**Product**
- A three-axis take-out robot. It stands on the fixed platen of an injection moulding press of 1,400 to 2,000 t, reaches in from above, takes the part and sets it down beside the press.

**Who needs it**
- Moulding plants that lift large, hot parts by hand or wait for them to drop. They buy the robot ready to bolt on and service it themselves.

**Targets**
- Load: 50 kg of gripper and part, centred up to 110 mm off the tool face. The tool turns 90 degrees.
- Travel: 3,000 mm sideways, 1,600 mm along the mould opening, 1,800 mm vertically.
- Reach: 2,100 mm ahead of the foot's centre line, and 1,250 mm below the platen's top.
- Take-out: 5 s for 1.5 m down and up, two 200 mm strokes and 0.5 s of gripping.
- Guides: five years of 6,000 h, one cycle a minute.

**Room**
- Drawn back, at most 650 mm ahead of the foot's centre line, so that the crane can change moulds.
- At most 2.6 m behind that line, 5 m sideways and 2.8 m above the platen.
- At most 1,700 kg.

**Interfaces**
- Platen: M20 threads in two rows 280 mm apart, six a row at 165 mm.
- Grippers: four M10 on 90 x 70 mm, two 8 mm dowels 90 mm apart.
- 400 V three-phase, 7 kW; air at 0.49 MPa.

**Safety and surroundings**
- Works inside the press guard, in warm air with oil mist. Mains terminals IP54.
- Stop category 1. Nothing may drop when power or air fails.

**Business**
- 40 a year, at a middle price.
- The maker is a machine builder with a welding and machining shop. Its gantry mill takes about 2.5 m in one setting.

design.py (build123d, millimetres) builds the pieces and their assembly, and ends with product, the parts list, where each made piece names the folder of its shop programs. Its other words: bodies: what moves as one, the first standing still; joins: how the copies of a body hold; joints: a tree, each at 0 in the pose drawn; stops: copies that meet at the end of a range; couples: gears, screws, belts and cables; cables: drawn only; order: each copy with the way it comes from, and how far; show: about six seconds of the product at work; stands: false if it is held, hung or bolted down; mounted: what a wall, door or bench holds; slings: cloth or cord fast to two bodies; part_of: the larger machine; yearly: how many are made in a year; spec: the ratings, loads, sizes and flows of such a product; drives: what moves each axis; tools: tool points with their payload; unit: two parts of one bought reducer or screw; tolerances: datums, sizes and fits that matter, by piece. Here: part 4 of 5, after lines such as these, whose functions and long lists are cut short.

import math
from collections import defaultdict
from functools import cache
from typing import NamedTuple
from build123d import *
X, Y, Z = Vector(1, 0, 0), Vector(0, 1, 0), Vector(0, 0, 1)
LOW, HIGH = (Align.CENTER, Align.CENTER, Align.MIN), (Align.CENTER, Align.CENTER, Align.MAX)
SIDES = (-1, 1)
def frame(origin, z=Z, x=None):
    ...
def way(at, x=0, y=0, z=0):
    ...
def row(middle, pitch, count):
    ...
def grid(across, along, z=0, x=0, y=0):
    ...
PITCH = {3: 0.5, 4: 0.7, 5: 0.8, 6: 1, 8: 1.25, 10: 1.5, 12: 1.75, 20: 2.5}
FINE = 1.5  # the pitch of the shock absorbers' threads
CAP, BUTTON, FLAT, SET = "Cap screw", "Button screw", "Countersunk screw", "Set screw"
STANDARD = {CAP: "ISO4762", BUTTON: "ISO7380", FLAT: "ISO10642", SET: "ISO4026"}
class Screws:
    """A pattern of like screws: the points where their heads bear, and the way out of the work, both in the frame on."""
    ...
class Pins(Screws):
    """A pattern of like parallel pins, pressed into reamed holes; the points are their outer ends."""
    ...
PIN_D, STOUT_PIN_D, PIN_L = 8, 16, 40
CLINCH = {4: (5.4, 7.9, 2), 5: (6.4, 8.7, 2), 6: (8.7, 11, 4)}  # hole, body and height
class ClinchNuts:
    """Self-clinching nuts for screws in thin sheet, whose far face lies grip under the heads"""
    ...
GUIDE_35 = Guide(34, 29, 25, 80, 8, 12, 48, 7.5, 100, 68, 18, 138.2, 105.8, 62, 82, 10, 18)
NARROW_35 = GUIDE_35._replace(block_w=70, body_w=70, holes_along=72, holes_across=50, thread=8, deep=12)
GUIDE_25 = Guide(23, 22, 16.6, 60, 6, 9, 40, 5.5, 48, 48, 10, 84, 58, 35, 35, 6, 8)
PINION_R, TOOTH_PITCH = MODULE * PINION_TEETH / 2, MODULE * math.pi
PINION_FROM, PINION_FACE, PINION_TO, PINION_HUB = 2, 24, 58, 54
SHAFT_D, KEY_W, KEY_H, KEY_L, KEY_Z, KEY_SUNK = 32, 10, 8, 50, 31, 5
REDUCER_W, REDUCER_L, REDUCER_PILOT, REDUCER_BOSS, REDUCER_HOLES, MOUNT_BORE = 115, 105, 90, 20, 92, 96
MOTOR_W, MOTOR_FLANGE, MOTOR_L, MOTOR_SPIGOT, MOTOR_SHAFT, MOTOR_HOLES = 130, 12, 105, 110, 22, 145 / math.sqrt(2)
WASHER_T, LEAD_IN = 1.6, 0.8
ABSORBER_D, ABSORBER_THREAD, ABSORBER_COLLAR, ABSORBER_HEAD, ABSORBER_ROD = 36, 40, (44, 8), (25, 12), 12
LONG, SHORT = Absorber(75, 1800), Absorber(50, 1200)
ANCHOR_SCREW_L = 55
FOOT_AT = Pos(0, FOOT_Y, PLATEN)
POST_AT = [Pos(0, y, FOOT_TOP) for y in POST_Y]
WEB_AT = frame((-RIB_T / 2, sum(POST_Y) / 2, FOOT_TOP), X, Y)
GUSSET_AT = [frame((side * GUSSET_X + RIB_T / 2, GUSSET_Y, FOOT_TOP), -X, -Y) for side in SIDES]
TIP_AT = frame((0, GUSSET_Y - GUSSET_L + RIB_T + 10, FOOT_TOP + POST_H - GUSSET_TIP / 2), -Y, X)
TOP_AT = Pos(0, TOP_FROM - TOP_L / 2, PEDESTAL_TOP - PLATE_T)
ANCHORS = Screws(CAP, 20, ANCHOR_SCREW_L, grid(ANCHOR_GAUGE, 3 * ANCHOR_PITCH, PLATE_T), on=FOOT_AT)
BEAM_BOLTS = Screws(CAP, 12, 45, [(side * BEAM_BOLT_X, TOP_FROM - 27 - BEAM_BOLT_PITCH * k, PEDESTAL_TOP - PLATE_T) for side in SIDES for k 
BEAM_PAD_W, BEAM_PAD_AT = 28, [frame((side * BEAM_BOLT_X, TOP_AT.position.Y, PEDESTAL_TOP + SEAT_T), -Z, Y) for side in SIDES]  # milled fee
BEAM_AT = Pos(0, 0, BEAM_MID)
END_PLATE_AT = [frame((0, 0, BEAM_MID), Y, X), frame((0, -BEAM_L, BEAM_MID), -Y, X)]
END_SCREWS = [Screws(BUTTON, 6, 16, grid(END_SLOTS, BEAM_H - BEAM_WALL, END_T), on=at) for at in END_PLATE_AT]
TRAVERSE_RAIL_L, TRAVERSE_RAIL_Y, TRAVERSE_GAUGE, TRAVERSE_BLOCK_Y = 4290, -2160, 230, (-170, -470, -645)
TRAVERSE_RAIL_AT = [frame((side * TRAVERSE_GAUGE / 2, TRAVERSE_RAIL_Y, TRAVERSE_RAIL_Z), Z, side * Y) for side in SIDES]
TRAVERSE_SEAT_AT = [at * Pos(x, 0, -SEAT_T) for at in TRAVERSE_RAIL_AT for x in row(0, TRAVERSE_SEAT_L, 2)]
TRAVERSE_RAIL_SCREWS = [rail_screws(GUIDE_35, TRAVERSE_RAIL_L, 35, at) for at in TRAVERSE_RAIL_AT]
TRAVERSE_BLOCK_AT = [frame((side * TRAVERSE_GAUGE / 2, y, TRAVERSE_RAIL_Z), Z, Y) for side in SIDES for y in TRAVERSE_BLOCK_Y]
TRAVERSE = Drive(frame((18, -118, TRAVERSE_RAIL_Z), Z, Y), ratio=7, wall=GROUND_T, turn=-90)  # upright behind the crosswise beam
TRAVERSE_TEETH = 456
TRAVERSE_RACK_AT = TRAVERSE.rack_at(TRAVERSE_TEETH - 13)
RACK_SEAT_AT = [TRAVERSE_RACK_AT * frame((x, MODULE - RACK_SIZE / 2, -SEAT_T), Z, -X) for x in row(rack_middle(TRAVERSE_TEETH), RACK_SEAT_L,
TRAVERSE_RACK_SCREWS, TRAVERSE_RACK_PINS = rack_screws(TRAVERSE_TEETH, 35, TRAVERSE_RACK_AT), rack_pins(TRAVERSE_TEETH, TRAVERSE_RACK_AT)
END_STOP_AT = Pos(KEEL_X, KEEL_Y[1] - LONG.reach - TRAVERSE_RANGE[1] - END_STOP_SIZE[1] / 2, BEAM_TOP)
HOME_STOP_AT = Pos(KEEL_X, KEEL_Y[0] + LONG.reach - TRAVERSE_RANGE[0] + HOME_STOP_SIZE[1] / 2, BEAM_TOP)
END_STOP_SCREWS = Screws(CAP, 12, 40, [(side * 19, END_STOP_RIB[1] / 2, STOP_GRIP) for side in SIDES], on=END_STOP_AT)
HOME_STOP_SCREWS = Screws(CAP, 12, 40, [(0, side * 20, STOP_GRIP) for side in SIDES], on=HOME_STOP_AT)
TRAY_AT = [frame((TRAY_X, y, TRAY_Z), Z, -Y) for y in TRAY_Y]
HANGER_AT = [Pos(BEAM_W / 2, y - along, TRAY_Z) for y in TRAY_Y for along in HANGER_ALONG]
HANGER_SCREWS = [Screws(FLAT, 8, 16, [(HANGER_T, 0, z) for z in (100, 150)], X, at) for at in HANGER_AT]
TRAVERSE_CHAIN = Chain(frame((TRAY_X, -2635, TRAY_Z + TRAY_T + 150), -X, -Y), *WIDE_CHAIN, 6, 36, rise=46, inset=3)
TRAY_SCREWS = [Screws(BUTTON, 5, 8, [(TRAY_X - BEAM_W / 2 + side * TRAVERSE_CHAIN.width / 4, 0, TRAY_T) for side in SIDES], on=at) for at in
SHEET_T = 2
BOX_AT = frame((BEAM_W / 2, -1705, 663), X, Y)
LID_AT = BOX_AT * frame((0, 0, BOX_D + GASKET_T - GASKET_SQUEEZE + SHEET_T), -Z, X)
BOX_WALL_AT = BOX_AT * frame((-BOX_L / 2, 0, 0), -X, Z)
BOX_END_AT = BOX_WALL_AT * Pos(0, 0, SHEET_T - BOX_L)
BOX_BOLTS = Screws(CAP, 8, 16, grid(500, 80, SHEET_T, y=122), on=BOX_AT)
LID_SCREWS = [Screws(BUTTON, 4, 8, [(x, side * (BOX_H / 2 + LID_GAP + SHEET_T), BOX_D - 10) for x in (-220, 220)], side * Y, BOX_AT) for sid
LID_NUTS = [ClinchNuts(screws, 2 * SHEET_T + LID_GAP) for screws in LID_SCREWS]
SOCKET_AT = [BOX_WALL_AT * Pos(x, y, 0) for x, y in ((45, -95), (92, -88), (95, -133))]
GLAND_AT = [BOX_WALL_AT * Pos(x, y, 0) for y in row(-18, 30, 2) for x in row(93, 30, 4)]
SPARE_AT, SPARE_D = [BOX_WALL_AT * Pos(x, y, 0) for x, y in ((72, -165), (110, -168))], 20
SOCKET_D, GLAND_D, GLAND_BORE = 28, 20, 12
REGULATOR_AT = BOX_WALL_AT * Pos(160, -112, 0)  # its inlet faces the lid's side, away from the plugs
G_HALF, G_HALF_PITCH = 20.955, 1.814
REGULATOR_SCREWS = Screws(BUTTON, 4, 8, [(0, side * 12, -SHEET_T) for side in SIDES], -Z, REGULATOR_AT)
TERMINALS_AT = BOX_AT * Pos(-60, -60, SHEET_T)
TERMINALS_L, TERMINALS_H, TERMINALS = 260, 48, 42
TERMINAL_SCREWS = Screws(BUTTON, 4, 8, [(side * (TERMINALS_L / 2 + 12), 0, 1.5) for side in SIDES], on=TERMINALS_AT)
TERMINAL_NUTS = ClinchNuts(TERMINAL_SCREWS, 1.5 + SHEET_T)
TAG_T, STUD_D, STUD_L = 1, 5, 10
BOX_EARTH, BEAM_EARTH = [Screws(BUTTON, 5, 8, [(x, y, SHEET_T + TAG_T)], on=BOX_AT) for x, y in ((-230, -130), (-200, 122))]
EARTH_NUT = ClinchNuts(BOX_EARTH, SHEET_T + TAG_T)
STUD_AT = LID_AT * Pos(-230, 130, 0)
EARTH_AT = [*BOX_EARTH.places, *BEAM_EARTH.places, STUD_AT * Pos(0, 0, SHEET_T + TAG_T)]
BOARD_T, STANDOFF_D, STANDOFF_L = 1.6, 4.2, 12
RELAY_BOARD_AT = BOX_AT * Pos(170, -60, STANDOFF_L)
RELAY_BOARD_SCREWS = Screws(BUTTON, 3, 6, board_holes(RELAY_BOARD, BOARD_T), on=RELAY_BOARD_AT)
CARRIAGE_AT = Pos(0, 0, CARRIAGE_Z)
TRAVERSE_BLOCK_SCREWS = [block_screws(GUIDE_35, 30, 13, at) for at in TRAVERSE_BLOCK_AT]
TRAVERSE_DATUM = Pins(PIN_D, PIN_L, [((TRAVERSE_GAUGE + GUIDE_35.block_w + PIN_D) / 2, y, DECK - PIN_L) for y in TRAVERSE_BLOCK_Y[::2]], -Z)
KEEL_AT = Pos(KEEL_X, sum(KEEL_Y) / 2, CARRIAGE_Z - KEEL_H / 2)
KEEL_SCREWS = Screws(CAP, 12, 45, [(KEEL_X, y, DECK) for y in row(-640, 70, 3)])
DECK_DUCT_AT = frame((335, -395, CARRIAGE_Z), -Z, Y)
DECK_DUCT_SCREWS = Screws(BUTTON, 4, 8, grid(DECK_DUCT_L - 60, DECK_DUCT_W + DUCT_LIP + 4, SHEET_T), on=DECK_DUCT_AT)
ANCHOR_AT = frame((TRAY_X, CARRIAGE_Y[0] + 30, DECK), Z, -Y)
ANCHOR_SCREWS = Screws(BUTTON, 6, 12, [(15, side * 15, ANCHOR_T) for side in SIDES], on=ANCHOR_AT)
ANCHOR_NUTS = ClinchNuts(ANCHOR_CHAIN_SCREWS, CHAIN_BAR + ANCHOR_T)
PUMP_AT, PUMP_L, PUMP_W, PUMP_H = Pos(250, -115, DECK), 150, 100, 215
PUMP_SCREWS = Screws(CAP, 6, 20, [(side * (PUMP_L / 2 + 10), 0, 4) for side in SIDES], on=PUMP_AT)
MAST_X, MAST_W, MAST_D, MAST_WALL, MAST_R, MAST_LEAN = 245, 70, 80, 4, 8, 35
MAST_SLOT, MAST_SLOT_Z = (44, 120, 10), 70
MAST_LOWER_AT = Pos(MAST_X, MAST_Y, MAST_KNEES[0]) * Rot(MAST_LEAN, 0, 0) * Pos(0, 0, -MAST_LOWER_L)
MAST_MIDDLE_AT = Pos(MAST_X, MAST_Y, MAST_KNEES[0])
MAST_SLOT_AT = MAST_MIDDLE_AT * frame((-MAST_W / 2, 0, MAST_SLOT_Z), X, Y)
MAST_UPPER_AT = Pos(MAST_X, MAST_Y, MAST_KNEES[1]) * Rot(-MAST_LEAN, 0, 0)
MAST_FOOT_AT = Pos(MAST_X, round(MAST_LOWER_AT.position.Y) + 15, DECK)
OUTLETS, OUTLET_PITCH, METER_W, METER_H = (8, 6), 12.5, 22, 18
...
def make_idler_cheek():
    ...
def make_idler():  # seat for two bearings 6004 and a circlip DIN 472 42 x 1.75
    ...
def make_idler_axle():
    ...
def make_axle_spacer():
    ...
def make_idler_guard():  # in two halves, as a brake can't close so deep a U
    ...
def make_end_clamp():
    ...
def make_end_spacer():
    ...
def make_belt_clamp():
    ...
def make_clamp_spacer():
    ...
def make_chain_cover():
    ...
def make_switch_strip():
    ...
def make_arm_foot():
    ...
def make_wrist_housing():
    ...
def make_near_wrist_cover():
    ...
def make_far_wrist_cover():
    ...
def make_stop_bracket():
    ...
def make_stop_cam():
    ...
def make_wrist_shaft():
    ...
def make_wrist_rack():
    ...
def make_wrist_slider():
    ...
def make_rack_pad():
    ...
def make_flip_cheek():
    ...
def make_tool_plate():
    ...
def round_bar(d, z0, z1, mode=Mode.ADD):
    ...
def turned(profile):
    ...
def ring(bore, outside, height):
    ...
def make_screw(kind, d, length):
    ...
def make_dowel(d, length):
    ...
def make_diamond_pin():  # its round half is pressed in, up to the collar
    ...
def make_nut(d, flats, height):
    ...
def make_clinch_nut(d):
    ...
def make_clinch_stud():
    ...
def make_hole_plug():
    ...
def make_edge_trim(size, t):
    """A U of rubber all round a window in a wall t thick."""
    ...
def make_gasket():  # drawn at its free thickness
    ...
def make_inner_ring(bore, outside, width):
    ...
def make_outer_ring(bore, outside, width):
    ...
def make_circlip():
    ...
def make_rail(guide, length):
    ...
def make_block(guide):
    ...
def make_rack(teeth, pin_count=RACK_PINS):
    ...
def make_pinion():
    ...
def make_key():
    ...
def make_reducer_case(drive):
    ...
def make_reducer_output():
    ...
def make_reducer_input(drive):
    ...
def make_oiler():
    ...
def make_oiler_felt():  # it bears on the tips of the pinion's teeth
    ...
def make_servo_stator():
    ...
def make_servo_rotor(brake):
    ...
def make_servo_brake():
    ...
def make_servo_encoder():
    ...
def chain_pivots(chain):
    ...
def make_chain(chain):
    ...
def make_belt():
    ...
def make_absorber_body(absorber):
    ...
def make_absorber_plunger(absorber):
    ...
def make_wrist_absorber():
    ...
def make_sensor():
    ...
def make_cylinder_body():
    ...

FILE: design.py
def make_cylinder_rod():
    cap, end = 2 * PORT_END, CYLINDER_L + ROD_NOSE
    with BuildPart() as rod:
        round_bar(CYLINDER_BORE - 0.1, cap, CYLINDER_L - cap - CYLINDER_STROKE)  # piston
        round_bar(ROD_D, cap, end)
        round_bar(ROD_SCREW.d, end - ROD_THREAD, end, Mode.SUBTRACT)
        for side in SIDES:
            span((side * ROD_FLATS / 2, side * ROD_D), (-ROD_D, ROD_D), (end - 8, end), Mode.SUBTRACT)
    return rod.part


ELBOW_MOUTH = (0, 26, 14)


def make_flow_control():
    with BuildPart() as elbow:
        round_bar(PORT_D, -6, 0)
        round_bar(15, 0, 22)
        round_bar(9, 22, 30)
        with Locations(frame((0, 0, ELBOW_MOUTH[2]), Y)):
            Cylinder(7, ELBOW_MOUTH[1], align=LOW)
        bores([frame(ELBOW_MOUTH, Y)], 8, ELBOW_MOUTH[1])
        round_bar(5, -6, ELBOW_MOUTH[2], Mode.SUBTRACT)
    return elbow.part


def make_reed_switch():
    with BuildPart() as reed:
        Box(5, 5, REED_L, align=(Align.MAX, Align.CENTER, Align.CENTER))
    return reed.part


COUPLER_PORTS = [(x, -27, COUPLER_SIZE[2] / 2) for x in (-44, -29, -14, 15)]  # three hoses and the signal lead


def make_tool_coupler():
    length, width, height = COUPLER_SIZE
    with BuildPart() as block:
        Box(length, width, height, align=LOW)
        mouths = [frame(port, -Y) for port in COUPLER_PORTS]
        with Locations(*mouths):
            Cylinder(7, 14, align=HIGH)
        bores(mouths, 8, 20)
        bores([frame((side * length / 2, y, height / 2), side * X) for side in SIDES for y in (-1, 9.5)], 8, 14)
        clearance([COUPLER_SCREWS], COUPLER_AT, height, height)
    return block.part


def make_lamp_body():
    with BuildPart() as lamp:
        round_bar(46, 0, 10)
        round_bar(24, 10, LAMP_BALL)
        round_bar(LAMP_STUD, -12, 0)
        with Locations(LAMP_AT.inverse() * LAMP_HEAD_AT):
            Sphere(18)
            round_bar(26, 0, 30)
            round_bar(LAMP_D, 30, LAMP_L - LAMP_LENS - 8)
            round_bar(16, 30, LAMP_L - 8)
            round_bar(LAMP_D, LAMP_L - 8, LAMP_L)
        round_bar(8, -12, 14, Mode.SUBTRACT)
    return lamp.part


def make_lamp_lens():
    return ring(LAMP_D - 5, LAMP_D, LAMP_LENS)


# The valves of wrist and gripper stand on plates with a check valve in their supply; the second port of each ejector's valve pilots its vacuum check valve open
CHECK_PLATE_T, PILOT_TUBE = 10, 4
VALVE_PLATES, VALVE_TUBES = (CHECK_PLATE_T, CHECK_PLATE_T, 0, 0), ((8, 8), (8,), (8, PILOT_TUBE), (8, PILOT_TUBE))
VALVE_PORTS = [[(x, side * 11, 77 + plate) for side in SIDES[:len(tubes)]] for x, plate, tubes in zip(row(0, VALVE_PITCH, VALVE_COUNT), VALVE_PLATES, VALVE_TUBES)]
VALVE_INLET, VALVE_PLUG = (VALVES_L / 2 - 9, 0, 42), (0, 63, 84)
EJECTOR_PORTS, EJECTOR_PILOT, EJECTOR_PLUG = [(0, 5, 58), (0, 30, 58)], (-8, 17.5, 58), (0, -28, 70)


def make_valve_terminal():
    with BuildPart() as valves:
        Box(VALVES_L, 60, 26, align=LOW)
        for n, (ports, plate, tubes) in enumerate(zip(VALVE_PORTS, VALVE_PLATES, VALVE_TUBES)):
            x = ports[0][0]
            if plate:
                span((x - 11, x + 11), (-30, 30), (26, 26 + plate))  # check valve plate
            with Locations((x, 0, plate)):
                span((-11, 11), (-38, 48), (26, 61))
                span((-10, 10), (48, 78), (30, 72))  # coil
                if n == 0:
                    span((-10, 10), (-68, -38), (30, 72))  # the wrist's second coil
            with Locations(*ports):
                Cylinder(8, 16, align=HIGH)
            for port, tube in zip(ports, tubes):
                bores([port], tube, 14)
        with Locations(VALVE_PLUG):
            Box(VALVE_PITCH * VALVE_COUNT, 30, 12, align=HIGH)  # wiring cover
        with Locations(VALVE_INLET):
            Cylinder(8.5, 16, align=HIGH)
        bores([VALVE_INLET], 12, 30)
        clearance([VALVE_SCREWS], VALVES_AT, 26)
    return valves.part


def make_ejector():
    with BuildPart() as ejector:
        Box(28, 118, 5, align=LOW)
        Box(28, 88, 42, align=LOW)
        span((-14, 14), (-44, -12), (42, 70))  # vacuum switch
        with Locations(*EJECTOR_PORTS):
            Cylinder(8, 16, align=HIGH)
        bores(EJECTOR_PORTS, 8, 14)
        with Locations(EJECTOR_PILOT):
            Cylinder(5, 16, align=HIGH)
        bores([EJECTOR_PILOT], PILOT_TUBE, 14)
        clearance(EJECTOR_SCREWS[:1], EJECTOR_AT[0], 5)
    return ejector.part


REGULATOR_IN, REGULATOR_OUT, REGULATOR_PLUG = (22, 0, 24), (-32, 0, 52), (34, -40, 38)


def make_regulator():
    with BuildPart() as unit:
        Box(44, 44, 46, align=LOW)
        with Locations(frame((0, 0, 24), Y)):
            round_bar(28, 22, 52)  # knob
            round_bar(38, -80, -22)  # bowl
        round_bar(36, 46, 60)  # gauge
        with Locations(frame((0, 0, 24), -X)):
            round_bar(18, 22, -REGULATOR_OUT[0])
        with Locations((REGULATOR_OUT[0], 0)):
            round_bar(19, 14, REGULATOR_OUT[2])  # outlet elbow
            round_bar(12, 26, REGULATOR_OUT[2], Mode.SUBTRACT)
        span((20, 48), (-58, -18), (10, 38))  # pressure switch
        bores([frame(REGULATOR_IN, X)], G_HALF, 14)
        bores([(0, side * 12, 10) for side in SIDES], 4, 10)
    return unit.part


def make_air_inlet():  # G1/2, for a hose of 12
    with BuildPart() as fitting:
        with BuildSketch():
            RegularPolygon(12, 6, major_radius=False)
        extrude(amount=8)
        round_bar(G_HALF, -10, 22)
        round_bar(12, -10, 22, Mode.SUBTRACT)
    return fitting.part


SOCKET_IN = 16


def make_socket():
    r = SOCKET_D / 2
    return turned([(0, -SOCKET_IN), (r, -SOCKET_IN), (r, 0), (r + 6, 0), (r + 6, 4), (r + 2, 4), (r + 2, 16), (r + 5, 16), (r + 5, 36), (r + 1, 40), (r + 1, 52), (0, 52)])


def make_gland():
    r, bore = GLAND_D / 2, GLAND_BORE / 2
    return turned([(bore, -10), (r, -10), (r, 0), (r + 3, 0), (r + 3, 5), (r, 5), (r, 9), (r + 2.5, 9), (r + 2.5, 19), (bore + 2, 24), (bore, 24)])


def make_terminal_rail():
    with BuildPart() as rail:
        Box(TERMINALS_L + 44, 35, 1.5, align=LOW)
        Box(TERMINALS_L, 56, TERMINALS_H - 14, align=LOW)
        Box(TERMINALS_L, 30, TERMINALS_H, align=LOW)
        with Locations(*[(x, 0, TERMINALS_H) for x in row(0, TERMINALS_L / TERMINALS, TERMINALS - 1)]):
            Box(0.6, 30, 8, align=HIGH, mode=Mode.SUBTRACT)
        clearance([TERMINAL_SCREWS], TERMINALS_AT, 1.5)
    return rail.part


def make_oil_pump():
    with BuildPart() as pump:
        Box(PUMP_L + 40, 50, 4, align=LOW)
        with BuildSketch():
            RectangleRounded(PUMP_L, PUMP_W, 16)
        extrude(amount=PUMP_H - 75)  # reservoir
        with BuildSketch(Plane.XY.offset(PUMP_H - 75)):
            RectangleRounded(PUMP_L - 2, PUMP_W + 6, 8)
        extrude(amount=12)
        span((-PUMP_L / 2 + 6, 25), (-PUMP_W / 2 + 4, PUMP_W / 2 - 4), (PUMP_H - 75, PUMP_H))  # motor and timer
        with Locations((50, 0)):
            round_bar(36, PUMP_H - 75, PUMP_H - 45)  # filler
        clearance([PUMP_SCREWS], PUMP_AT, 4)
    return pump.part


OUTLET_X = 33


def make_oil_meter(index):
    count = OUTLETS[index]
    with BuildPart() as meter:
        Box(METER_W, count * OUTLET_PITCH + 4, METER_H, align=LOW)
        with Locations(*[frame((0, y, METER_H / 2), X) for y in row(0, OUTLET_PITCH, count)]):
            round_bar(10.5, -25, OUTLET_X - 10)
            round_bar(8, OUTLET_X - 10, OUTLET_X)
            round_bar(4, OUTLET_X - 8, OUTLET_X, Mode.SUBTRACT)
        bores([frame((0, side * (count * OUTLET_PITCH / 2 + 2), METER_H / 2), side * Y) for side in SIDES], 4, 6)  # the feed goes through from end to end
        clearance([METER_SCREWS[index]], METER_AT[index], METER_H)
    return meter.part


# ================================================================ Assembly

DRIVES = (TRAVERSE, CROSSWISE, VERTICAL)
IDLER_BEARING_AT = [at * Pos(0, 0, z) for at in IDLER_AT for z in (-IDLER_BEARING[2], 0)]
WRIST_BEARING_AT = WRIST_COVER_AT


def screws(kind, d, length):
    screw = make_screw(kind, d, length)
    return [place * screw for place in Screws.seats[kind, d, length]]


def pins(d, length):
    pin = make_dowel(d, length)
    return [place * Pos(0, 0, -length) * pin for place in Pins.seats[d, length]]


def at_each(places, piece):
    return [place * piece for place in places]


if __name__ == "__main__":
    assembly = Compound(children=[
        FOOT_AT * make_foot(),  # Foot-1
        *at_each(POST_AT, make_post()),  # Post
        WEB_AT * make_web(),  # Web-1
        *at_each(GUSSET_AT, make_gusset()),  # Gusset
        TIP_AT * make_tip_plate(),  # Tip plate-1
        TOP_AT * make_top_plate(),  # Top plate-1
        BEAM_AT * make_traverse_beam(),  # Traverse beam-1
        *at_each(TRAVERSE_SEAT_AT, make_traverse_rail_seat()),  # Traverse rail seat
        *at_each(RACK_SEAT_AT, make_rack_seat()),  # Rack seat
        *at_each(BEAM_PAD_AT, make_beam_pad()),  # Beam pad
        *at_each(END_PLATE_AT, make_end_plate()),  # End plate
        END_STOP_AT * make_end_stop(),  # End stop-1
        HOME_STOP_AT * make_home_stop(),  # Home stop-1
        *at_each(FLAG_AT, make_flag()),  # Flag
        *at_each(TRAY_AT, make_chain_tray()),  # Chain tray
        *at_each(HANGER_AT, make_tray_hanger()),  # Tray hanger
        BOX_AT * make_service_box(),  # Service box-1
        BOX_WALL_AT * make_plug_wall(),  # Plug wall-1
        BOX_END_AT * make_box_end(),  # Box end-1
        LID_AT * make_service_lid(),  # Service lid-1
        RELAY_BOARD_AT * make_brake_board(),  # Brake board-1
        CARRIAGE_AT * make_carriage(),  # Carriage-1
        KEEL_AT * make_keel(),  # Keel-1
        STRIKER_AT * make_striker(),  # Striker-1
        DECK_DUCT_AT * make_deck_duct(),  # Deck duct-1
        *at_each([drive.plate_at for drive in DRIVES], make_adjusting_plate()),  # Adjusting plate
        *at_each([drive.jack_at for drive in DRIVES], make_jack_block()),  # Jack block
        SHOE_AT * make_drive_shoe(),  # Drive shoe-1
        UPRIGHT_AT * make_drive_upright(),  # Drive upright-1
        ANCHOR_AT * make_chain_anchor(),  # Chain anchor-1
        MAST_FOOT_AT * make_mast_foot(),  # Mast foot-1
        MAST_LOWER_AT * make_mast_lower(),  # Mast lower-1
        MAST_MIDDLE_AT * make_mast_middle(),  # Mast middle-1
        MAST_UPPER_AT * make_mast_upper(),  # Mast upper-1
        BASE_AT * make_valve_base(),  # Valve base-1
        BASE_AT * make_hood(),  # Hood-1
        *at_each(HOOD_END_AT, make_hood_end()),  # Hood end
        IO_BOARD_AT * make_valve_board(),  # Valve board-1
        CROSS_AT * make_crosswise_beam(),  # Crosswise beam-1
        *at_each(CROSS_SEAT_AT, make_crosswise_rail_seat()),  # Crosswise rail seat
        CROSS_RACK_SEAT_AT * make_crosswise_rack_seat(),  # Crosswise rack seat-1
        TAIL_AT * make_tail_plate(),  # Tail plate-1
        FLANGE_AT * make_beam_flange(),  # Beam flange-1
        *at_each(CROSS_STOP_AT, make_crosswise_stop()),  # Crosswise stop
        DUCT_AT * make_cable_duct(),  # Cable duct-1
        CHAIN_POST_AT * make_chain_post(),  # Chain post-1
        HEAD_AT * make_head_plate(),  # Head plate-1
        SIDE_AT * make_side_plate(),  # Side plate-1
        BAR_AT * make_stop_bar(),  # Stop bar-1
        FEELER_AT * make_switch_arm(),  # Switch arm-1
        FIRST_AT * make_first_stage(),  # First stage-1
        TOP_CAP_AT * make_top_cap(),  # Top cap-1
        BOTTOM_CAP_AT * make_bottom_cap(),  # Bottom cap-1
        *at_each(CHEEK_AT, make_idler_cheek()),  # Idler cheek
        *at_each(IDLER_AT, make_idler()),  # Idler
        *at_each(IDLER_AT, make_idler_axle()),  # Idler axle
        *at_each([at * Pos(0, 0, z) for at in IDLER_AT for z in (-CHEEK_OFF, IDLER_BEARING[2])], make_axle_spacer()),  # Axle spacer
        *at_each(GUARD_AT, make_idler_guard()),  # Idler guard
        CLAMP_AT[0] * make_end_clamp(),  # End clamp-1
        CLAMP_SPACER_AT[0] * make_end_spacer(),  # End spacer-1
        CLAMP_AT[1] * make_belt_clamp(),  # Belt clamp-1
        CLAMP_SPACER_AT[1] * make_clamp_spacer(),  # Clamp spacer-1
        ANGLE_AT * make_chain_angle(),  # Chain angle-1
        FALL_AT * make_fall_catch(),  # Fall catch-1
        *at_each(BUMPER_AT, make_striker_block()),  # Striker block
        *at_each(CLEAT_AT, make_cap_cleat()),  # Cap cleat
        SECOND_AT * make_second_stage(),  # Second stage-1
        SECOND_CAP_AT * make_second_cap(),  # Second cap-1
        COVER_AT * make_chain_cover(),  # Chain cover-1
        STRIP_AT * make_switch_strip(),  # Switch strip-1
        ARM_FOOT_AT * make_arm_foot(),  # Arm foot-1
        WRIST_AT * make_wrist_housing(),  # Wrist housing-1
        WRIST_COVER_AT[0] * make_near_wrist_cover(),  # Near wrist cover-1
        WRIST_COVER_AT[1] * make_far_wrist_cover(),  # Far wrist cover-1
        WRIST_SHAFT_AT * make_wrist_shaft(),  # Wrist shaft-1
        *at_each(WRIST_RACK_AT, make_wrist_rack()),  # Wrist rack
        WRIST_AT * make_wrist_slider(),  # Wrist slider-1
        PAD_AT * make_rack_pad(),  # Rack pad-1
        *at_each(FLIP_AT, make_flip_cheek()),  # Flip cheek
        TOOL_AT * make_tool_plate(),  # Tool plate-1
        CAM_AT * make_stop_cam(),  # Stop cam-1
        BRACKET_AT * make_stop_bracket(),  # Stop bracket-1
        *at_each(TRAVERSE_RAIL_AT, make_rail(GUIDE_35, TRAVERSE_RAIL_L)),  # Traverse rail
        *at_each(TRAVERSE_BLOCK_AT, make_block(GUIDE_35)),  # Traverse block
        *at_each(CROSS_RAIL_AT, make_rail(NARROW_35, CROSS_RAIL_L)),  # Crosswise rail
        *at_each(CROSS_BLOCK_AT, make_block(NARROW_35)),  # Crosswise block
        *at_each(ARM_RAIL_AT, make_rail(GUIDE_25, ARM_RAIL_L)),  # Arm rail
        *at_each(HEAD_BLOCK_AT + STAGE_BLOCK_AT, make_block(GUIDE_25)),  # Arm block
        TRAVERSE_RACK_AT * make_rack(TRAVERSE_TEETH),  # Traverse rack-1
        CROSS_RACK_AT * make_rack(CROSS_TEETH),  # Crosswise rack-1
        VERTICAL_RACK_AT * make_rack(VERTICAL_TEETH, VERTICAL_PINS),  # Vertical rack-1
        *at_each([drive.at for drive in DRIVES], make_pinion()),  # Pinion
        *at_each([drive.key_at for drive in DRIVES], make_key()),  # Key
        *at_each([drive.reducer_at for drive in DRIVES[:2]], make_reducer_case(TRAVERSE)),  # Reducer case
        *at_each([drive.reducer_at for drive in DRIVES[:2]], make_reducer_output()),  # Reducer output
        *at_each([drive.reducer_at for drive in DRIVES[:2]], make_reducer_input(TRAVERSE)),  # Reducer input
        *at_each([drive.motor_at for drive in DRIVES[:2]], make_servo_stator()),  # Servo stator
        *at_each([drive.motor_at for drive in DRIVES[:2]], make_servo_rotor(False)),  # Servo rotor
        *at_each([drive.encoder_at for drive in DRIVES[:2]], make_servo_encoder()),  # Servo encoder
        VERTICAL.reducer_at * make_reducer_case(VERTICAL),  # Lift reducer case-1
        VERTICAL.reducer_at * make_reducer_output(),  # Lift reducer output-1
        VERTICAL.reducer_at * make_reducer_input(VERTICAL),  # Lift reducer input-1
        VERTICAL.motor_at * make_servo_stator(),  # Lift servo stator-1
        VERTICAL.motor_at * make_servo_rotor(True),  # Lift servo rotor-1
        VERTICAL.motor_at * Pos(0, 0, MOTOR_L) * make_servo_brake(),  # Lift servo brake-1
        VERTICAL.encoder_at * make_servo_encoder(),  # Lift servo encoder-1
        *at_each([place for drive in DRIVES for place in drive.washers], ring(8.4, 16, WASHER_T)),  # Washer
        *at_each([place for drive in DRIVES for place in drive.jack_nuts], make_nut(8, 13, 6.8)),  # Jack nut
        *at_each([drive.oiler_at for drive in DRIVES], make_oiler()),  # Pinion oiler
        *at_each([drive.oiler_at for drive in DRIVES], make_oiler_felt()),  # Oiler felt
        IDLER_AT[0] * make_belt(),  # Doubling belt-1
        *at_each(IDLER_BEARING_AT, make_inner_ring(*IDLER_BEARING)),  # Idler bearing inner
        *at_each(IDLER_BEARING_AT, make_outer_ring(*IDLER_BEARING)),  # Idler bearing outer
        *at_each([at * Pos(0, 0, IDLER_BEARING[2]) for at in IDLER_AT], make_circlip()),  # Circlip
        *at_each(WRIST_BEARING_AT, make_inner_ring(*WRIST_BEARING)),  # Wrist bearing inner
        *at_each(WRIST_BEARING_AT, make_outer_ring(*WRIST_BEARING)),  # Wrist bearing outer
        *at_each(DOWEL_AT, make_dowel(DOWEL_D, DOWEL_L)),  # Dowel
        *at_each(DIAMOND_AT, make_diamond_pin()),  # Diamond pin
        *at_each(SLIDER_PIN_AT, make_dowel(SLIDER_PIN_D, SLIDER_PIN_L)),  # Slider pin
        CYLINDER_AT * make_cylinder_body(),  # Wrist cylinder-1
        ROD_AT * make_cylinder_rod(),  # Wrist piston-1
        *at_each(ELBOW_AT, make_flow_control()),  # Flow control
        *at_each(REED_AT, make_reed_switch()),  # Reed switch
        COUPLER_AT * make_tool_coupler(),  # Tool coupler-1
        TRAVERSE_CHAIN.at * make_chain(TRAVERSE_CHAIN),  # Traverse chain-1
        CROSS_CHAIN.at * make_chain(CROSS_CHAIN),  # Crosswise chain-1
        FIRST_CHAIN.at * make_chain(FIRST_CHAIN),  # First chain-1
        SECOND_CHAIN.at * make_chain(SECOND_CHAIN),  # Second chain-1
        *at_each([COVER_AT * Pos(x, y, SHEET_T) for x, y in COVER_HOLES], ring(5.3, 10, COVER_OFF)),  # Cover spacer
        *at_each(LONG_AT, make_absorber_body(LONG)),  # Long absorber
        *at_each(LONG_AT, make_absorber_plunger(LONG)),  # Long plunger
        *at_each(SHORT_AT, make_absorber_body(SHORT)),  # Short absorber
        *at_each(SHORT_AT, make_absorber_plunger(SHORT)),  # Short plunger
        *at_each(DAMPER_AT, make_wrist_absorber()),  # Wrist absorber
        *at_each(DAMPER_NUT_AT, make_nut(DAMPER_D, 24, 8)),  # Absorber nut
        *at_each(SENSOR_AT, make_sensor()),  # Proximity switch
        LAMP_AT * make_lamp_body(),  # Lamp-1
        LAMP_HEAD_AT * Pos(0, 0, LAMP_L - LAMP_LENS - 8) * make_lamp_lens(),  # Lamp lens-1
        LAMP_AT * frame((0, 0, -SHEET_T), -Z) * make_nut(LAMP_STUD, 22, 5),  # Lamp nut-1
        VALVES_AT * make_valve_terminal(),  # Valve terminal-1
        *at_each(EJECTOR_AT, make_ejector()),  # Vacuum ejector
        *at_each(STANDOFF_AT, ring(3, STANDOFF_D, STANDOFF_L)),  # Standoff
        REGULATOR_AT * make_regulator(),  # Filter regulator-1
        REGULATOR_AT * frame(REGULATOR_IN, X) * make_air_inlet(),  # Air inlet-1
        LID_AT * Pos(0, 0, SHEET_T) * make_gasket(),  # Lid gasket-1
        SOCKET_AT[0] * make_socket(),  # Power socket-1
        *at_each(SOCKET_AT[1:], make_socket()),  # Signal socket

        *at_each([at * frame((0, 0, -SHEET_T), -Z) for at in SOCKET_AT], make_nut(SOCKET_D, 36, 6)),  # Socket nut
        *at_each(GLAND_AT, make_gland()),  # Cable gland
        *at_each([at * frame((0, 0, -SHEET_T), -Z) for at in GLAND_AT], make_nut(GLAND_D, 24, 5)),  # Gland nut
        TERMINALS_AT * make_terminal_rail(),  # Terminal rail-1
        *at_each(SPARE_AT, make_hole_plug()),  # Hole plug
        *at_each([at * Pos(0, 0, -TAG_T) for at in EARTH_AT], ring(5.3, 10, TAG_T)),  # Earth tag
        STUD_AT * make_clinch_stud(),  # Earth stud-1
        EARTH_AT[2] * make_nut(STUD_D, 8, 4.7),  # Earth nut-1
        *at_each(ClinchNuts.seats[4], make_clinch_nut(4)),  # Clinch nut M4
        *at_each(ClinchNuts.seats[5], make_clinch_nut(5)),  # Clinch nut M5
        *at_each(ClinchNuts.seats[6], make_clinch_nut(6)),  # Clinch nut M6
        MAST_SLOT_AT * make_edge_trim(MAST_SLOT, MAST_WALL),  # Mast trim-1
        DUCT_WINDOW_AT * make_edge_trim(DUCT_WINDOW, SHEET_T),  # Duct trim-1
        PUMP_AT * make_oil_pump(),  # Oil pump-1
        METER_AT[0] * make_oil_meter(0),  # Upper oil distributor-1
        METER_AT[1] * make_oil_meter(1),  # Lower oil distributor-1
        *screws(BUTTON, 3, 6),  # Button screw M3x6
        *screws(BUTTON, 4, 8),  # Button screw M4x8
        *screws(BUTTON, 5, 8),  # Button screw M5x8
        *screws(BUTTON, 5, 10),  # Button screw M5x10
        *screws(BUTTON, 5, 12),  # Button screw M5x12
        *screws(BUTTON, 6, 12),  # Button screw M6x12
        *screws(BUTTON, 6, 16),  # Button screw M6x16
        *screws(CAP, 3, 12),  # Cap screw M3x12
        *screws(CAP, 4, 10),  # Cap screw M4x10
        *screws(CAP, 4, 16),  # Cap screw M4x16
        *screws(CAP, 4, 22),  # Cap screw M4x22
        *screws(CAP, 4, 25),  # Cap screw M4x25
        *screws(CAP, 4, 30),  # Cap screw M4x30
        *screws(CAP, 4, 50),  # Cap screw M4x50
        *screws(CAP, 5, 16),  # Cap screw M5x16
        *screws(CAP, 5, 25),  # Cap screw M5x25
        *screws(CAP, 5, 30),  # Cap screw M5x30
        *screws(CAP, 5, 60),  # Cap screw M5x60
        *screws(CAP, 6, 12),  # Cap screw M6x12
        *screws(CAP, 6, 18),  # Cap screw M6x18
        *screws(CAP, 6, 20),  # Cap screw M6x20
        *screws(CAP, 6, 25),  # Cap screw M6x25
        *screws(CAP, 6, 35),  # Cap screw M6x35
        *screws(CAP, 8, 16),  # Cap screw M8x16
        *screws(CAP, 8, 20),  # Cap screw M8x20
        *screws(CAP, 8, 25),  # Cap screw M8x25
        *screws(CAP, 8, 35),  # Cap screw M8x35
        *screws(CAP, 8, 40),  # Cap screw M8x40
        *screws(CAP, 8, 160),  # Cap screw M8x160
        *screws(CAP, 10, 30),  # Cap screw M10x30
        *screws(CAP, 10, 40),  # Cap screw M10x40
        *screws(CAP, 10, 50),  # Cap screw M10x50
        *screws(CAP, 12, 35),  # Cap screw M12x35
        *screws(CAP, 12, 40),  # Cap screw M12x40
        *screws(CAP, 12, 45),  # Cap screw M12x45
        *screws(CAP, 20, 55),  # Cap screw M20x55
        *screws(FLAT, 4, 12),  # Countersunk screw M4x12
        *screws(FLAT, 6, 20),  # Countersunk screw M6x20
        *screws(FLAT, 8, 16),  # Countersunk screw M8x16
        *screws(FLAT, 8, 35),  # Countersunk screw M8x35
        *screws(SET, 6, 8),  # Set screw M6x8
        *screws(SET, 8, 40),  # Set screw M8x40
        *pins(PIN_D, PIN_L),  # Pin 8x40
        *pins(STOUT_PIN_D, PIN_L),  # Pin 16x40
    ])

# ================================================================ Product

WHITE, BLUE, BLACK = "#f4f4f4 paint", "#1f6fcf paint", "#1c1c1e paint"
STEEL, SHEET, ALUMINIUM, BLACKENED = "mild steel S235", "steel DC01", "aluminium 6061-T6", "blackened steel"
MADE = {
    (STEEL, WHITE): ["Foot", "Post", "Web", "Gusset", "Tip plate", "Top plate", "Traverse beam", "Traverse rail seat", "Rack seat", "Beam pad", "Drive upright", "Mast foot", "Mast lower",
                     "Mast middle", "Mast upper", "Valve base", "Crosswise beam", "Crosswise rail seat", "Crosswise rack seat", "Tail plate", "Beam flange"],
    (SHEET, WHITE): ["Chain tray", "Service box", "Plug wall", "Box end", "Service lid", "Hood", "Hood end", "Cable duct", "Idler guard", "Chain angle"],
    (SHEET, BLUE): ["End plate", "Chain anchor", "Chain post", "Chain cover"],
    (SHEET, BLACK): ["Deck duct"],
    (STEEL, BLACKENED): ["End stop", "Home stop", "Flag", "Carriage", "Keel", "Striker", "Adjusting plate", "Jack block", "Drive shoe", "Crosswise stop", "Head plate",
                         "Side plate", "Stop bar", "Idler cheek", "End clamp", "Belt clamp", "Switch strip", "Axle spacer", "Cap cleat"],
    ("structural steel S355", BLACKENED): ["Tray hanger", "Top cap", "Bottom cap", "Second cap"],
    ("steel C45", "bright steel"): ["Idler axle", "Wrist slider"],
    ("alloy steel 42CrMo4", "bright steel"): ["Wrist shaft", "Wrist rack"],
    ("alloy steel 42CrMo4", BLACKENED): ["Stop cam"],
    ("phosphor bronze", "bronze"): ["Rack pad"],
    ("aluminium 6063-T6", "#e9e9eb paint"): ["First stage", "Second stage"],
    (ALUMINIUM, "aluminium"): ["Switch arm", "Idler", "End spacer", "Clamp spacer", "Arm foot", "Fall catch", "Striker block"],
    (ALUMINIUM, "black anodised"): ["Wrist housing", "Near wrist cover", "Far wrist cover", "Flip cheek", "Tool plate", "Stop bracket"],
    ("FR4", "green plastic"): ["Brake board", "Valve board"],
}


def thread(d, start, end, pitch=None, male=False):
    return {"male": male, "d": d, "pitch": pitch or PITCH[d], "from": list(start), "to": list(end)}


def tapped_holes(d, points, depth):
    return [thread(d, (x, y, z), (x, y, z - depth)) for x, y, z in points]


def bought(name, material, finish, grams, threads=()):
    return {"bought": name, "material": material, "finish": finish, "grams": grams, **({"threads": list(threads)} if threads else {})}


def guide_pieces(axis, guide, name, kg_a_metre, length, block_grams):
    holes = tapped_holes(guide.thread, grid(guide.holes_along, guide.holes_across, guide.top), guide.deep)
    return {f"{axis} rail": bought(name, "bearing steel", "ground steel", round(kg_a_metre * length)), f"{axis} block": bought(name, "bearing steel", "ground steel", block_grams, holes)}


def absorber_pieces(size, absorber, grams):
    name = f"hydraulic emergency shock absorber M{ABSORBER_D} x {FINE}, stroke {absorber.stroke}, {absorber.joules} J, 28 kN"
    return {
        f"{size} absorber": bought(name, "steel", BLACKENED, grams, [thread(ABSORBER_D, (0, 0, 0), (0, 0, -ABSORBER_THREAD), FINE, True)]),
        f"{size} plunger": bought(name, "steel", "chrome", 45 + absorber.stroke),
    }


def drive_pieces(reducer, servo, drive, motor, case_grams, grams):
    gearbox = f"planetary reducer 115, {drive.ratio}:1, shaft 32, pilot 90, four M8 on 130, sealed, 210 N m, 420 N m peak"
    holes = tapped_holes(8, grid(REDUCER_HOLES, REDUCER_HOLES), -18) + tapped_holes(8, grid(MOTOR_HOLES, MOTOR_HOLES, drive.length), 18)
    return {
        f"{reducer} case": bought(gearbox, "steel", "aluminium", case_grams, holes),
        f"{reducer} output": bought(gearbox, "steel", "bright steel", 1900),
        f"{reducer} input": bought(gearbox, "steel", "bright steel", 550, [thread(5, (-0.75, *drive.hub[1:]), (-14, *drive.hub[1:]))]),
        f"{servo} stator": bought(motor, "steel", BLACK, grams),
        f"{servo} rotor": bought(motor, "steel", "bright steel", 2100),
        f"{servo} encoder": bought(motor, "aluminium", BLACK, 450),
    }


SERVO = "AC servo motor 130 flange, 400 V 2 kW, 3000 rpm rated and 5000 at most, 6.4 N m, 19 N m peak, 23-bit absolute encoder"
LIFT_SERVO = "AC servo motor 130 flange, 400 V 3 kW, 3000 rpm rated and 5000 at most, 9.5 N m, 28 N m peak, 24 V brake 15 N m, 23-bit absolute encoder"
CYLINDER, LAMP = "compact air cylinder 100 x 75, inside thread M12, with two reed switches 24 V", "signal light 50 mm on a ball joint, LED 24 V 1 W, red"
PLUG, GLAND, THIN_BEARING = "circular connector M28, keyed, with plug", "cable gland M20, IP68, with an insert to suit its cable", "ball bearing 6814-2RS 70 x 90 x 10"
OILER = "pinion oiler with a felt, for a tube of 4 mm"
BOUGHT = {
    **guide_pieces("Traverse", GUIDE_35, f"profile rail 35, {TRAVERSE_RAIL_L} long, with three long flanged carriages of 60.2 kN", 6.3, TRAVERSE_RAIL_L, 2060),
    **guide_pieces("Crosswise", NARROW_35, f"profile rail 35, {CROSS_RAIL_L} long, with two long narrow carriages of 60.2 kN", 6.3, CROSS_RAIL_L, 1520),
    **guide_pieces("Arm", GUIDE_25, f"profile rail 25, {ARM_RAIL_L} long, with carriages of 26.5 kN", 3.21, ARM_RAIL_L, 510),
    **{f"{axis} rack": bought(f"rack module 2.5, 24 x 24, {teeth} teeth, hardened and ground, with {holes} of 7.7 to ream", "steel C45", BLACKENED, round(3.95 * teeth * TOOTH_PITCH))
       for axis, teeth, holes in (("Traverse", TRAVERSE_TEETH, "two pin holes"), ("Crosswise", CROSS_TEETH, "two pin holes"), ("Vertical", VERTICAL_TEETH, "one pin hole"))},
    "Pinion": bought("pinion module 2.5, 26 teeth, bore 32 with keyway, hardened and ground", "steel 16MnCr5", "bright steel", 820, [thread(6, (0, PINION_HUB / 2, KEY_Z + 11), (0, SHAFT_D / 2 + 3.3, KEY_Z + 11))]),
    "Key": bought("parallel key DIN6885 A 10 x 8 x 50, steel C45", "steel C45", "bright steel", 30),
    **drive_pieces("Reducer", "Servo", TRAVERSE, SERVO, 4600, 4700),
    **drive_pieces("Lift reducer", "Lift servo", VERTICAL, LIFT_SERVO, 6100, 6200),
    "Lift servo brake": bought(LIFT_SERVO, "steel", BLACK, 2000),
    "Washer": {"bought": "ISO7089 M8"},
    "Jack nut": {"bought": "ISO4032 M8"},
    "Pinion oiler": bought(OILER, "PA6", "black plastic", 20),
    "Oiler felt": bought(OILER, "felt", "grey felt", 1.5),
    "Doubling belt": {**bought("timing belt T10, 32 wide, open, 3500 long, polyurethane with steel cords", "rubber", "black rubber", 560), "flexible": True},
    "Idler bearing inner": {"bought": "BEARING 6004"},
    "Idler bearing outer": {"bought": "BEARING 6004"},
    "Circlip": bought("bore circlip DIN 472 42 x 1.75, groove 44.5 x 1.85", "spring steel", "blackened spring steel", 5.4),
    "Wrist bearing inner": bought(THIN_BEARING, "bearing steel", "bright steel", 55),
    "Wrist bearing outer": bought(THIN_BEARING, "bearing steel", "bright steel", 85),
    "Dowel": {"bought": f"ISO2338 {DOWEL_D}x{DOWEL_L}"},
    "Diamond pin": bought(f"diamond locating pin {DOWEL_D} x {DOWEL_L} with a collar, shank p6, head {DOWEL_D - DIAMOND_PLAY:g}, hardened and ground", "bearing steel", "ground steel", 13),
    **{f"Pin {d}x{length}": {"bought": f"ISO2338 {d}x{length}"} for d, length in Pins.seats},
    "Slider pin": {"bought": f"ISO2338 {SLIDER_PIN_D}x{SLIDER_PIN_L}"},
    "Wrist cylinder": bought(CYLINDER, "aluminium", "aluminium", 2700, [thread(PORT_D, (CYLINDER_W / 2, 0, z), (CYLINDER_W / 2 - 7.5, 0, z), 0.907) for z in (PORT_END, CYLINDER_L - PORT_END)]),
    "Wrist piston": bought(CYLINDER, "stainless steel", "stainless steel", 900, tapped_holes(ROD_SCREW.d, [(0, 0, CYLINDER_L + ROD_NOSE)], ROD_THREAD)),
    "Wrist absorber": bought("high-energy hydraulic shock absorber M20 x 1.5, adjustable, with a stop collar, for side loads to 15 degrees, stroke 13, 65 J", "steel", BLACKENED, 150, [thread(DAMPER_D, (0, 0, DAMPER_L - 8), (0, 0, 0), FINE, True)]),
    "Absorber nut": bought("lock nut M20 x 1.5", "steel", BLACKENED, 11, [thread(DAMPER_D, (0, 0, 0), (0, 0, 8), FINE)]),
    "Flow control": bought("one-way flow control, G1/8, 8 mm tube", "brass", "#3f8fe0 plastic", 45, [thread(PORT_D, (0, 0, 0), (0, 0, -6), 0.907, True)]),
    "Reed switch": bought(CYLINDER, "PA6", "black plastic", 1.5),
    "Tool coupler": bought("tool coupler block, three 8 mm push-in ports and an M8 socket", "aluminium", "aluminium", 160),
    **{name: bought(f"cable chain {c.height} x {c.width}, pitch {c.pitch}, radius {c.radius}, {len(chain_pivots(c)) - 1} links, with end brackets and strain relief", "PA6", "black plastic", round(grams * len(chain_pivots(c))))
       for name, c, grams in (("Traverse chain", TRAVERSE_CHAIN, 70), ("Crosswise chain", CROSS_CHAIN, 70), ("First chain", FIRST_CHAIN, 26), ("Second chain", SECOND_CHAIN, 26))},
    "Cover spacer": bought("aluminium spacer 10 x 5.3 x 45", "aluminium", "aluminium", 7),
    **absorber_pieces("Long", LONG, 800),
    **absorber_pieces("Short", SHORT, 640),
    "Proximity switch": bought("inductive proximity switch 30 x 18 x 10, 24 V, PNP, 5 mm", "PBT", "#c8402a plastic", 25),
    "Lamp": bought(LAMP, "ABS", "white plastic", 160, [thread(LAMP_STUD, (0, 0, 0), (0, 0, -12), 1.5, True)]),
    "Lamp lens": bought(LAMP, "PC", "#e01820 plastic", 20),
    "Lamp nut": bought("lock nut M16 x 1.5", "brass", "nickel", 8, [thread(LAMP_STUD, (0, 0, 0), (0, 0, 5), 1.5)]),
    "Valve terminal": bought("manifold with one 5/2 double-solenoid and one normally open 3/2 solenoid valve, each on a check valve plate, and two 5/2 single-solenoid valves, G1/4, silencers, 24 V 3 W", "aluminium", "aluminium", 1600),
    "Vacuum ejector": bought("vacuum ejector with filter, air-piloted vacuum check valve and vacuum switch 24 V", "aluminium", "dark grey plastic", 320),
    "Standoff": {"bought": f"STANDOFF M3x{STANDOFF_L}"},
    "Filter regulator": bought("filter regulator G1/2, 0.49 MPa, with check valve, gauge and pressure switch 24 V", "aluminium", BLACK, 650,
                               [*tapped_holes(4, [(0, side * 12, 0) for side in SIDES], -10), thread(G_HALF, REGULATOR_IN, Vector(REGULATOR_IN) - 14 * X, G_HALF_PITCH)]),
    "Air inlet": bought("push-in fitting G1/2 for a hose of 12 mm", "brass", "nickel", 48, [thread(G_HALF, (0, 0, 0), (0, 0, -10), G_HALF_PITCH, True)]),
    "Lid gasket": bought("self-adhesive EPDM foam gasket 10 x 5", "foam", "black rubber", 14),
    **{f"{name} socket": bought(f"{PLUG}, {poles}", "aluminium", BLACK, 140, [thread(SOCKET_D, (0, 0, 0), (0, 0, -SOCKET_IN), 1.5, True)])
       for name, poles in (("Power", "10 poles of 600 V 30 A"), ("Signal", "35 poles of 60 V 5 A"))},
    **{f"Clinch nut M{d}": {"bought": f"CLINCH M{d}"} for d in CLINCH},
    "Earth stud": {"bought": f"STUD M{STUD_D}x{STUD_L}"},
    "Earth nut": {"bought": f"ISO4032 M{STUD_D}"},
    "Hole plug": bought("hole plug 20 mm, flat head 24, panel 0.8 to 3.2", "PA6", "white plastic", 1.3),
    **{f"{name} trim": bought(f"rubber edge trim for a wall of {t} mm", "rubber", finish, grams) for name, t, finish, grams in (("Mast", MAST_WALL, "white rubber", 10), ("Duct", SHEET_T, "black rubber", 6))},
    "Earth tag": bought("earth ring tag M5, toothed", "brass", "tin", 0.5),
    "Socket nut": bought("lock nut M28 x 1.5", "brass", "nickel", 22, [thread(SOCKET_D, (0, 0, 0), (0, 0, 6), 1.5)]),
    "Cable gland": bought(GLAND, "PA6", "black plastic", 9, [thread(GLAND_D, (0, 0, 0), (0, 0, -10), 1.5, True)]),
    "Gland nut": bought("lock nut M20 x 1.5, polyamide", "PA6", "black plastic", 1.2, [thread(GLAND_D, (0, 0, 0), (0, 0, 5), 1.5)]),
    "Terminal rail": bought("terminal strip on 35 mm rail, 42 double-deck terminals, 4 mm2, 800 V 32 A", "PA6", "grey plastic", 620),
    "Oil pump": bought("central lubrication pump 1.5 l, 24 V 20 W, with timer and level switch", "PA6", "light grey plastic", 3200),
    **{f"{name} oil distributor": bought(f"metering oil distributor, {count} outlets of 4 mm", "brass", "#d9c48a paint", 40 * count) for name, count in zip(("Upper", "Lower"), OUTLETS)},
    **{f"{kind} M{d}x{length}": {"bought": f"{STANDARD[kind]} M{d}x{length}", "finish": "zinc steel" if kind in (BUTTON, SET) else BLACKENED} for kind, d, length in Screws.seats},
}
BOUGHT[f"Cap screw M20x{ANCHOR_SCREW_L}"]["hosted"] = True  # the anchors go into the press's platen

BODIES, PRESSED_IN = defaultdict(list), []


def copies(name, *numbers):
    return [f"{name}-{n}" for n in numbers]


def put(body, names, side=Z, travel=80):
    """One step of the order; it also notes which body the copies belong to."""
    names = [names] if isinstance(names, str) else names
    BODIES[body] += names
    return {"put": names, "from": [round(v, 4) for v in side], "travel": travel}


def unit(parts, side, travel=80):
    """A bought unit whose parts belong to several bodies."""
    for body, name in parts:
        BODIES[body].append(name)
    return {**put(parts[0][0], [], side, travel), "put": [name for _, name in parts]}


def drive_in(body, *patterns, reach=5):
    return put(body, [name for screws in patterns for name in screws.copies], patterns[0].out, patterns[0].length + reach)


def from_aside(body, screws, aside):
    """Screws that are brought to their holes from the side."""
    BODIES[body] += screws.copies
    return {"put": screws.copies, "path": [list(screws.out * 60), list(aside * 200)]}


def each(body, patterns):
    return [drive_in(body, screws) for screws in patterns]


def group(name, steps, side, travel):
    return [{"group": name, "steps": steps}, {"put": [f"@{name}"], "from": [round(v, 4) for v in side], "travel": travel}]


def laid_in(body, name, how):
    BODIES[body].append(name)
    return {"put": [name], "in_place": how}


def clinch(body, sheet, *patterns):
    """Steps that press nuts into a sheet; they also note the joins."""
    PRESSED_IN.extend((name, sheet) for nuts in patterns for name in nuts.copies)
    return [put(body, nuts.copies, nuts.out, 10) for nuts in patterns]


def press_in(body, pattern, *pieces):
    """A step that presses pins into these pieces; it also notes the joins."""
    PRESSED_IN.extend((name, piece) for name in pattern.copies for piece in pieces)
    return drive_in(body, pattern, reach=20)


def absorbers(body, size, *numbers):
    absorber, places = {"Long": (LONG, LONG_AT), "Short": (SHORT, SHORT_AT)}[size]
    return [put(body, [f"{size} absorber-{n}", f"{size} plunger-{n}"], way(places[n - 1], z=1), absorber.body + 5) for n in numbers]


def wall_block_on(body, name, n, stage):
    return [put(body, name, Y, 30), drive_in(body, BUMPER_SCREWS[n]), press_in(body, BUMPER_PINS[n], name, stage)]


def switches(body, *numbers):
    return [step for n in numbers for step in (put(body, f"Proximity switch-{n}", way(SENSOR_AT[n - 1], z=1), 15), drive_in(body, SENSOR_SCREWS[n - 1]))]


def flags(body, *numbers):
    return [step for n in numbers for step in (put(body, f"Flag-{n}", way(FLAG_AT[n - 1], z=1), 40), drive_in(body, FLAG_SCREWS[n - 1]))]


def drive_names(n):
    """The copies of the drive numbered n: its reducer and its servo, each without the part's own word."""
    return (lambda part: f"Lift reducer {part}-1", lambda part: f"Lift servo {part}-1") if n == 3 else (lambda part: f"Reducer {part}-{n}", lambda part: f"Servo {part}-{n}")


AXES = {1: ("traverse", "carriage"), 2: ("crosswise", "carriage"), 3: ("vertical", "beam")}


def oiler(n):
    drive, body = DRIVES[n - 1], AXES[n][1]
    return [put(body, [f"Pinion oiler-{n}", f"Oiler felt-{n}"], drive.oiler_screws.out, 20), drive_in(body, drive.oiler_screws)]


def fit_drive(n):
    drive, (axis, body), (reducer, servo) = DRIVES[n - 1], AXES[n], drive_names(n)
    out, pinion, rotor = way(drive.at, z=1), f"{axis} pinion", f"{axis} rotor"
    bench = [
        put(body, f"Adjusting plate-{n}", out),
        unit([(body, reducer("case")), (pinion, reducer("output")), (rotor, reducer("input"))], out, 100),
        drive_in(body, drive.reducer_screws),
        put(pinion, f"Key-{n}", way(drive.at, y=1), 15),
        put(pinion, f"Pinion-{n}", -out, 60),
        drive_in(pinion, drive.key_screw),
        unit([(body, servo("stator")), (rotor, servo("rotor")), (body, servo("encoder")), *[(body, servo("brake"))] * drive.brake], out, 60),
        drive_in(body, drive.motor_screws), drive_in(rotor, drive.hub_screw, reach=70),
    ]
    return [
        put(body, f"Jack block-{n}", out, 30), drive_in(body, drive.jack_mount),
        *group(f"{axis} drive", bench, out, 100),
        drive_in(body, drive.jack_screws), put(body, copies("Jack nut", 2 * n - 1, 2 * n), drive.jack_screws.out, 25),
        put(body, copies("Washer", *range(6 * n - 5, 6 * n + 1)), out, 5), drive_in(body, drive.plate_screws),
    ]


def idler_unit(n, cap):
    """An idler between its cheeks, screwed under a cap of the first stage."""
    body, stage, pair = f"idler {n}", "first stage", (2 * n - 1, 2 * n)
    return [
        put(body, f"Idler-{n}", Y),
        *[unit([(body, f"Idler bearing outer-{k}"), (stage, f"Idler bearing inner-{k}")], Y, 40) for k in pair],
        put(body, f"Circlip-{n}", Y, 12),
        put(stage, f"Idler axle-{n}", Y),
        *[put(stage, f"{name}-{k}", side * Y, 30) for name in ("Axle spacer", "Idler cheek") for k, side in zip(pair, SIDES)],
        drive_in(stage, DRAW_SCREWS[n - 1]),
        put(stage, cap, Z, 20), drive_in(stage, CHEEK_SCREWS[n - 1]),
    ]


def through_wall(name, nut, at):
    return [put("frame", name, way(at, z=1), 20), put("frame", nut, way(at, z=-1), 18)]


def pedestal_and_traverse():
    b = "frame"
    box = [
        put(b, "Service box-1", X), put(b, "Plug wall-1", -Y), put(b, "Box end-1", Y),
        *clinch(b, "Service box-1", *LID_NUTS, TERMINAL_NUTS, EARTH_NUT), put(b, copies("Standoff", 1, 2, 3, 4), -X, 15), put(b, copies("Hole plug", 1, 2), -Y, 15),
        *[step for n, name in enumerate(("Power socket-1", "Signal socket-1", "Signal socket-2")) for step in through_wall(name, f"Socket nut-{n + 1}", SOCKET_AT[n])],
        *[step for n, at in enumerate(GLAND_AT, 1) for step in through_wall(f"Cable gland-{n}", f"Gland nut-{n}", at)],
        put(b, "Filter regulator-1", -Y, 20), drive_in(b, REGULATOR_SCREWS), put(b, "Air inlet-1", X, 15),
        put(b, "Terminal rail-1", X, 220), drive_in(b, TERMINAL_SCREWS), put(b, "Earth tag-1", X, 220), drive_in(b, BOX_EARTH),
        put(b, "Brake board-1", X, 210), drive_in(b, RELAY_BOARD_SCREWS),
    ]
    lid = [put(b, "Service lid-1", X), put(b, "Earth stud-1", X, 15), put(b, "Earth tag-3", -X, 15), put(b, "Earth nut-1", -X, 15), put(b, "Lid gasket-1", -X, 30)]
    weldment = [put(b, "Traverse beam-1"), put(b, copies("Rack seat", 1, 2)), put(b, copies("Traverse rail seat", 1, 2, 3, 4)), put(b, copies("Beam pad", 1, 2), -Z)]
    return [
        put(b, "Foot-1"), put(b, "Web-1"), put(b, copies("Post", 1, 2)), put(b, copies("Gusset", 1, 2), -Y), put(b, "Tip plate-1"), put(b, "Top plate-1"), drive_in(b, ANCHORS),
        *group("traverse weldment", weldment, Z, 100), drive_in(b, BEAM_BOLTS),
        put(b, copies("Traverse rail", 1, 2)), drive_in(b, *TRAVERSE_RAIL_SCREWS),
        put(b, "Traverse rack-1"), drive_in(b, TRAVERSE_RACK_SCREWS), press_in(b, TRAVERSE_RACK_PINS, "Traverse rack-1", "Traverse beam-1"),
        *flags(b, 1), put("carriage", copies("Traverse block", *range(1, 7)), Y, 700),
        put(b, ["End stop-1", "Home stop-1"]), drive_in(b, END_STOP_SCREWS, HOME_STOP_SCREWS),
        *[step for n, side in ((1, 1), (2, -1)) for step in (put(b, f"End plate-{n}", side * Y, 20), drive_in(b, END_SCREWS[n - 1]))],
        put(b, copies("Tray hanger", 1, 2, 3, 4), X, 30), drive_in(b, *HANGER_SCREWS),
        put(b, copies("Chain tray", 1, 2), X, 150), drive_in(b, *TRAY_SCREWS),
        *group("service box", box, X, 50), drive_in(b, BOX_BOLTS), put(b, "Earth tag-2", X, 220), drive_in(b, BEAM_EARTH),
        *group("service lid", lid, X, 30), *each(b, LID_SCREWS),
    ]


def crosswise_beam():
    b = "beam"
    return [
        put(b, "Crosswise beam-1"), put(b, copies("Crosswise rail seat", 1, 2), -Z), put(b, "Crosswise rack seat-1", -Y), put(b, "Beam flange-1", -X), put(b, "Tail plate-1", X),
        press_in(b, HEAD_PINS, "Beam flange-1"),
        put(b, copies("Crosswise rail", 1, 2), -Z), drive_in(b, *CROSS_RAIL_SCREWS), put("carriage", copies("Crosswise block", 1, 2, 3, 4), X, CROSS_L),
        put(b, "Crosswise rack-1", -Y), drive_in(b, CROSS_RACK_SCREWS), press_in(b, CROSS_RACK_PINS, "Crosswise rack-1", "Crosswise beam-1"),
        put(b, copies("Crosswise stop", 1, 2), -Z), drive_in(b, *CROSS_STOP_SCREWS),
    ]


def carriage():
    """The blocks of both axes are on their rails, and against their datum pins, before they are screwed to the plate."""
    b = "carriage"
    bench = [
        put(b, "Carriage-1"), press_in(b, TRAVERSE_DATUM, "Carriage-1"), press_in(b, CROSS_DATUM, "Carriage-1"), *switches(b, 3, 4),
        *group("striker", [put(b, "Striker-1"), *absorbers(b, "Short", 1, 2)], Z, 60), drive_in(b, STRIKER_SCREWS),
        *group("crosswise beam", crosswise_beam(), Z, 100), drive_in(b, *CROSS_BLOCK_SCREWS),
        *switches(b, 1), *group("keel", [put(b, "Keel-1"), *absorbers(b, "Long", 1, 2), *switches(b, 2)], -Z, 60), drive_in(b, KEEL_SCREWS),
        *oiler(1), put(b, "Deck duct-1", -Z, 30), drive_in(b, DECK_DUCT_SCREWS),
    ]
    bracket = [put(b, "Drive shoe-1"), put(b, "Drive upright-1"), drive_in(b, UPRIGHT_SCREWS), *oiler(2)]
    return [
        *group("carriage", bench, Z, 100), drive_in(b, *TRAVERSE_BLOCK_SCREWS),
        *fit_drive(1), put(b, "Oil pump-1"), drive_in(b, PUMP_SCREWS),
        *group("chain anchor", [put(b, "Chain anchor-1"), *clinch(b, "Chain anchor-1", ANCHOR_NUTS)], Z, 80), drive_in(b, ANCHOR_SCREWS),
        *group("drive bracket", bracket, -Y, 100), drive_in(b, SHOE_SCREWS), *fit_drive(2),
    ]


def wrist():
    b, flip, rack = "second stage", "flip", "wrist rack"
    slider = [put(rack, "Wrist slider-1"), put(rack, "Wrist rack-1", -Y), put(rack, "Wrist rack-2", Y), put(rack, copies("Slider pin", 1, 2), Y, 90), put(flip, "Wrist shaft-1", X, 100)]
    covers = [
        step for n, side, name in ((1, -1, "Near wrist cover"), (2, 1, "Far wrist cover")) for step in (
            *group(name.lower(), [put(b, f"{name}-1"), unit([(b, f"Wrist bearing outer-{n}"), (flip, f"Wrist bearing inner-{n}")], -side * Y, 15)], side * Y, 30),
            drive_in(b, WRIST_COVER_SCREWS[n - 1]))
    ]
    bench = [
        put(b, "Wrist housing-1"), put(b, "Rack pad-1", Y, 120), drive_in(b, PAD_SCREWS), *group("wrist gearing", slider, Y, 150),
        *[put(b, [f"Dowel-{n}", f"Diamond pin-{n}"], side * Y, 15) for n, side in enumerate(SIDES, 1)],
        unit([(b, "Wrist cylinder-1"), (rack, "Wrist piston-1"), (b, "Reed switch-1"), (b, "Reed switch-2")], Z, 50), put(b, "Arm foot-1"), drive_in(b, CYLINDER_SCREWS),
        drive_in(rack, ROD_SCREW, reach=130), put(b, "Tool coupler-1", -X, 30), drive_in(b, COUPLER_SCREWS), put(b, copies("Flow control", 1, 2), -X, 60),
    ]
    return [
        *group("wrist", bench, -Z, 50), *[from_aside(b, screws, side * Y) for screws, side in zip(ARM_FOOT_SCREWS, SIDES)], *covers,
        put(flip, "Flip cheek-1", -Y, 20), put(flip, "Flip cheek-2", Y, 20), put(flip, "Stop cam-1", Y, 20), *each(flip, FLIP_SCREWS),
        put(flip, "Tool plate-1", -X, 20), drive_in(flip, TOOL_SCREWS),
        put(b, "Stop bracket-1", Y, 50), drive_in(b, BRACKET_SCREWS), press_in(b, BRACKET_PINS, "Stop bracket-1", "Far wrist cover-1"),
        put(b, copies("Wrist absorber", 1, 2), Z, 60), put(b, copies("Absorber nut", 1, 2), Z, 35),
    ]
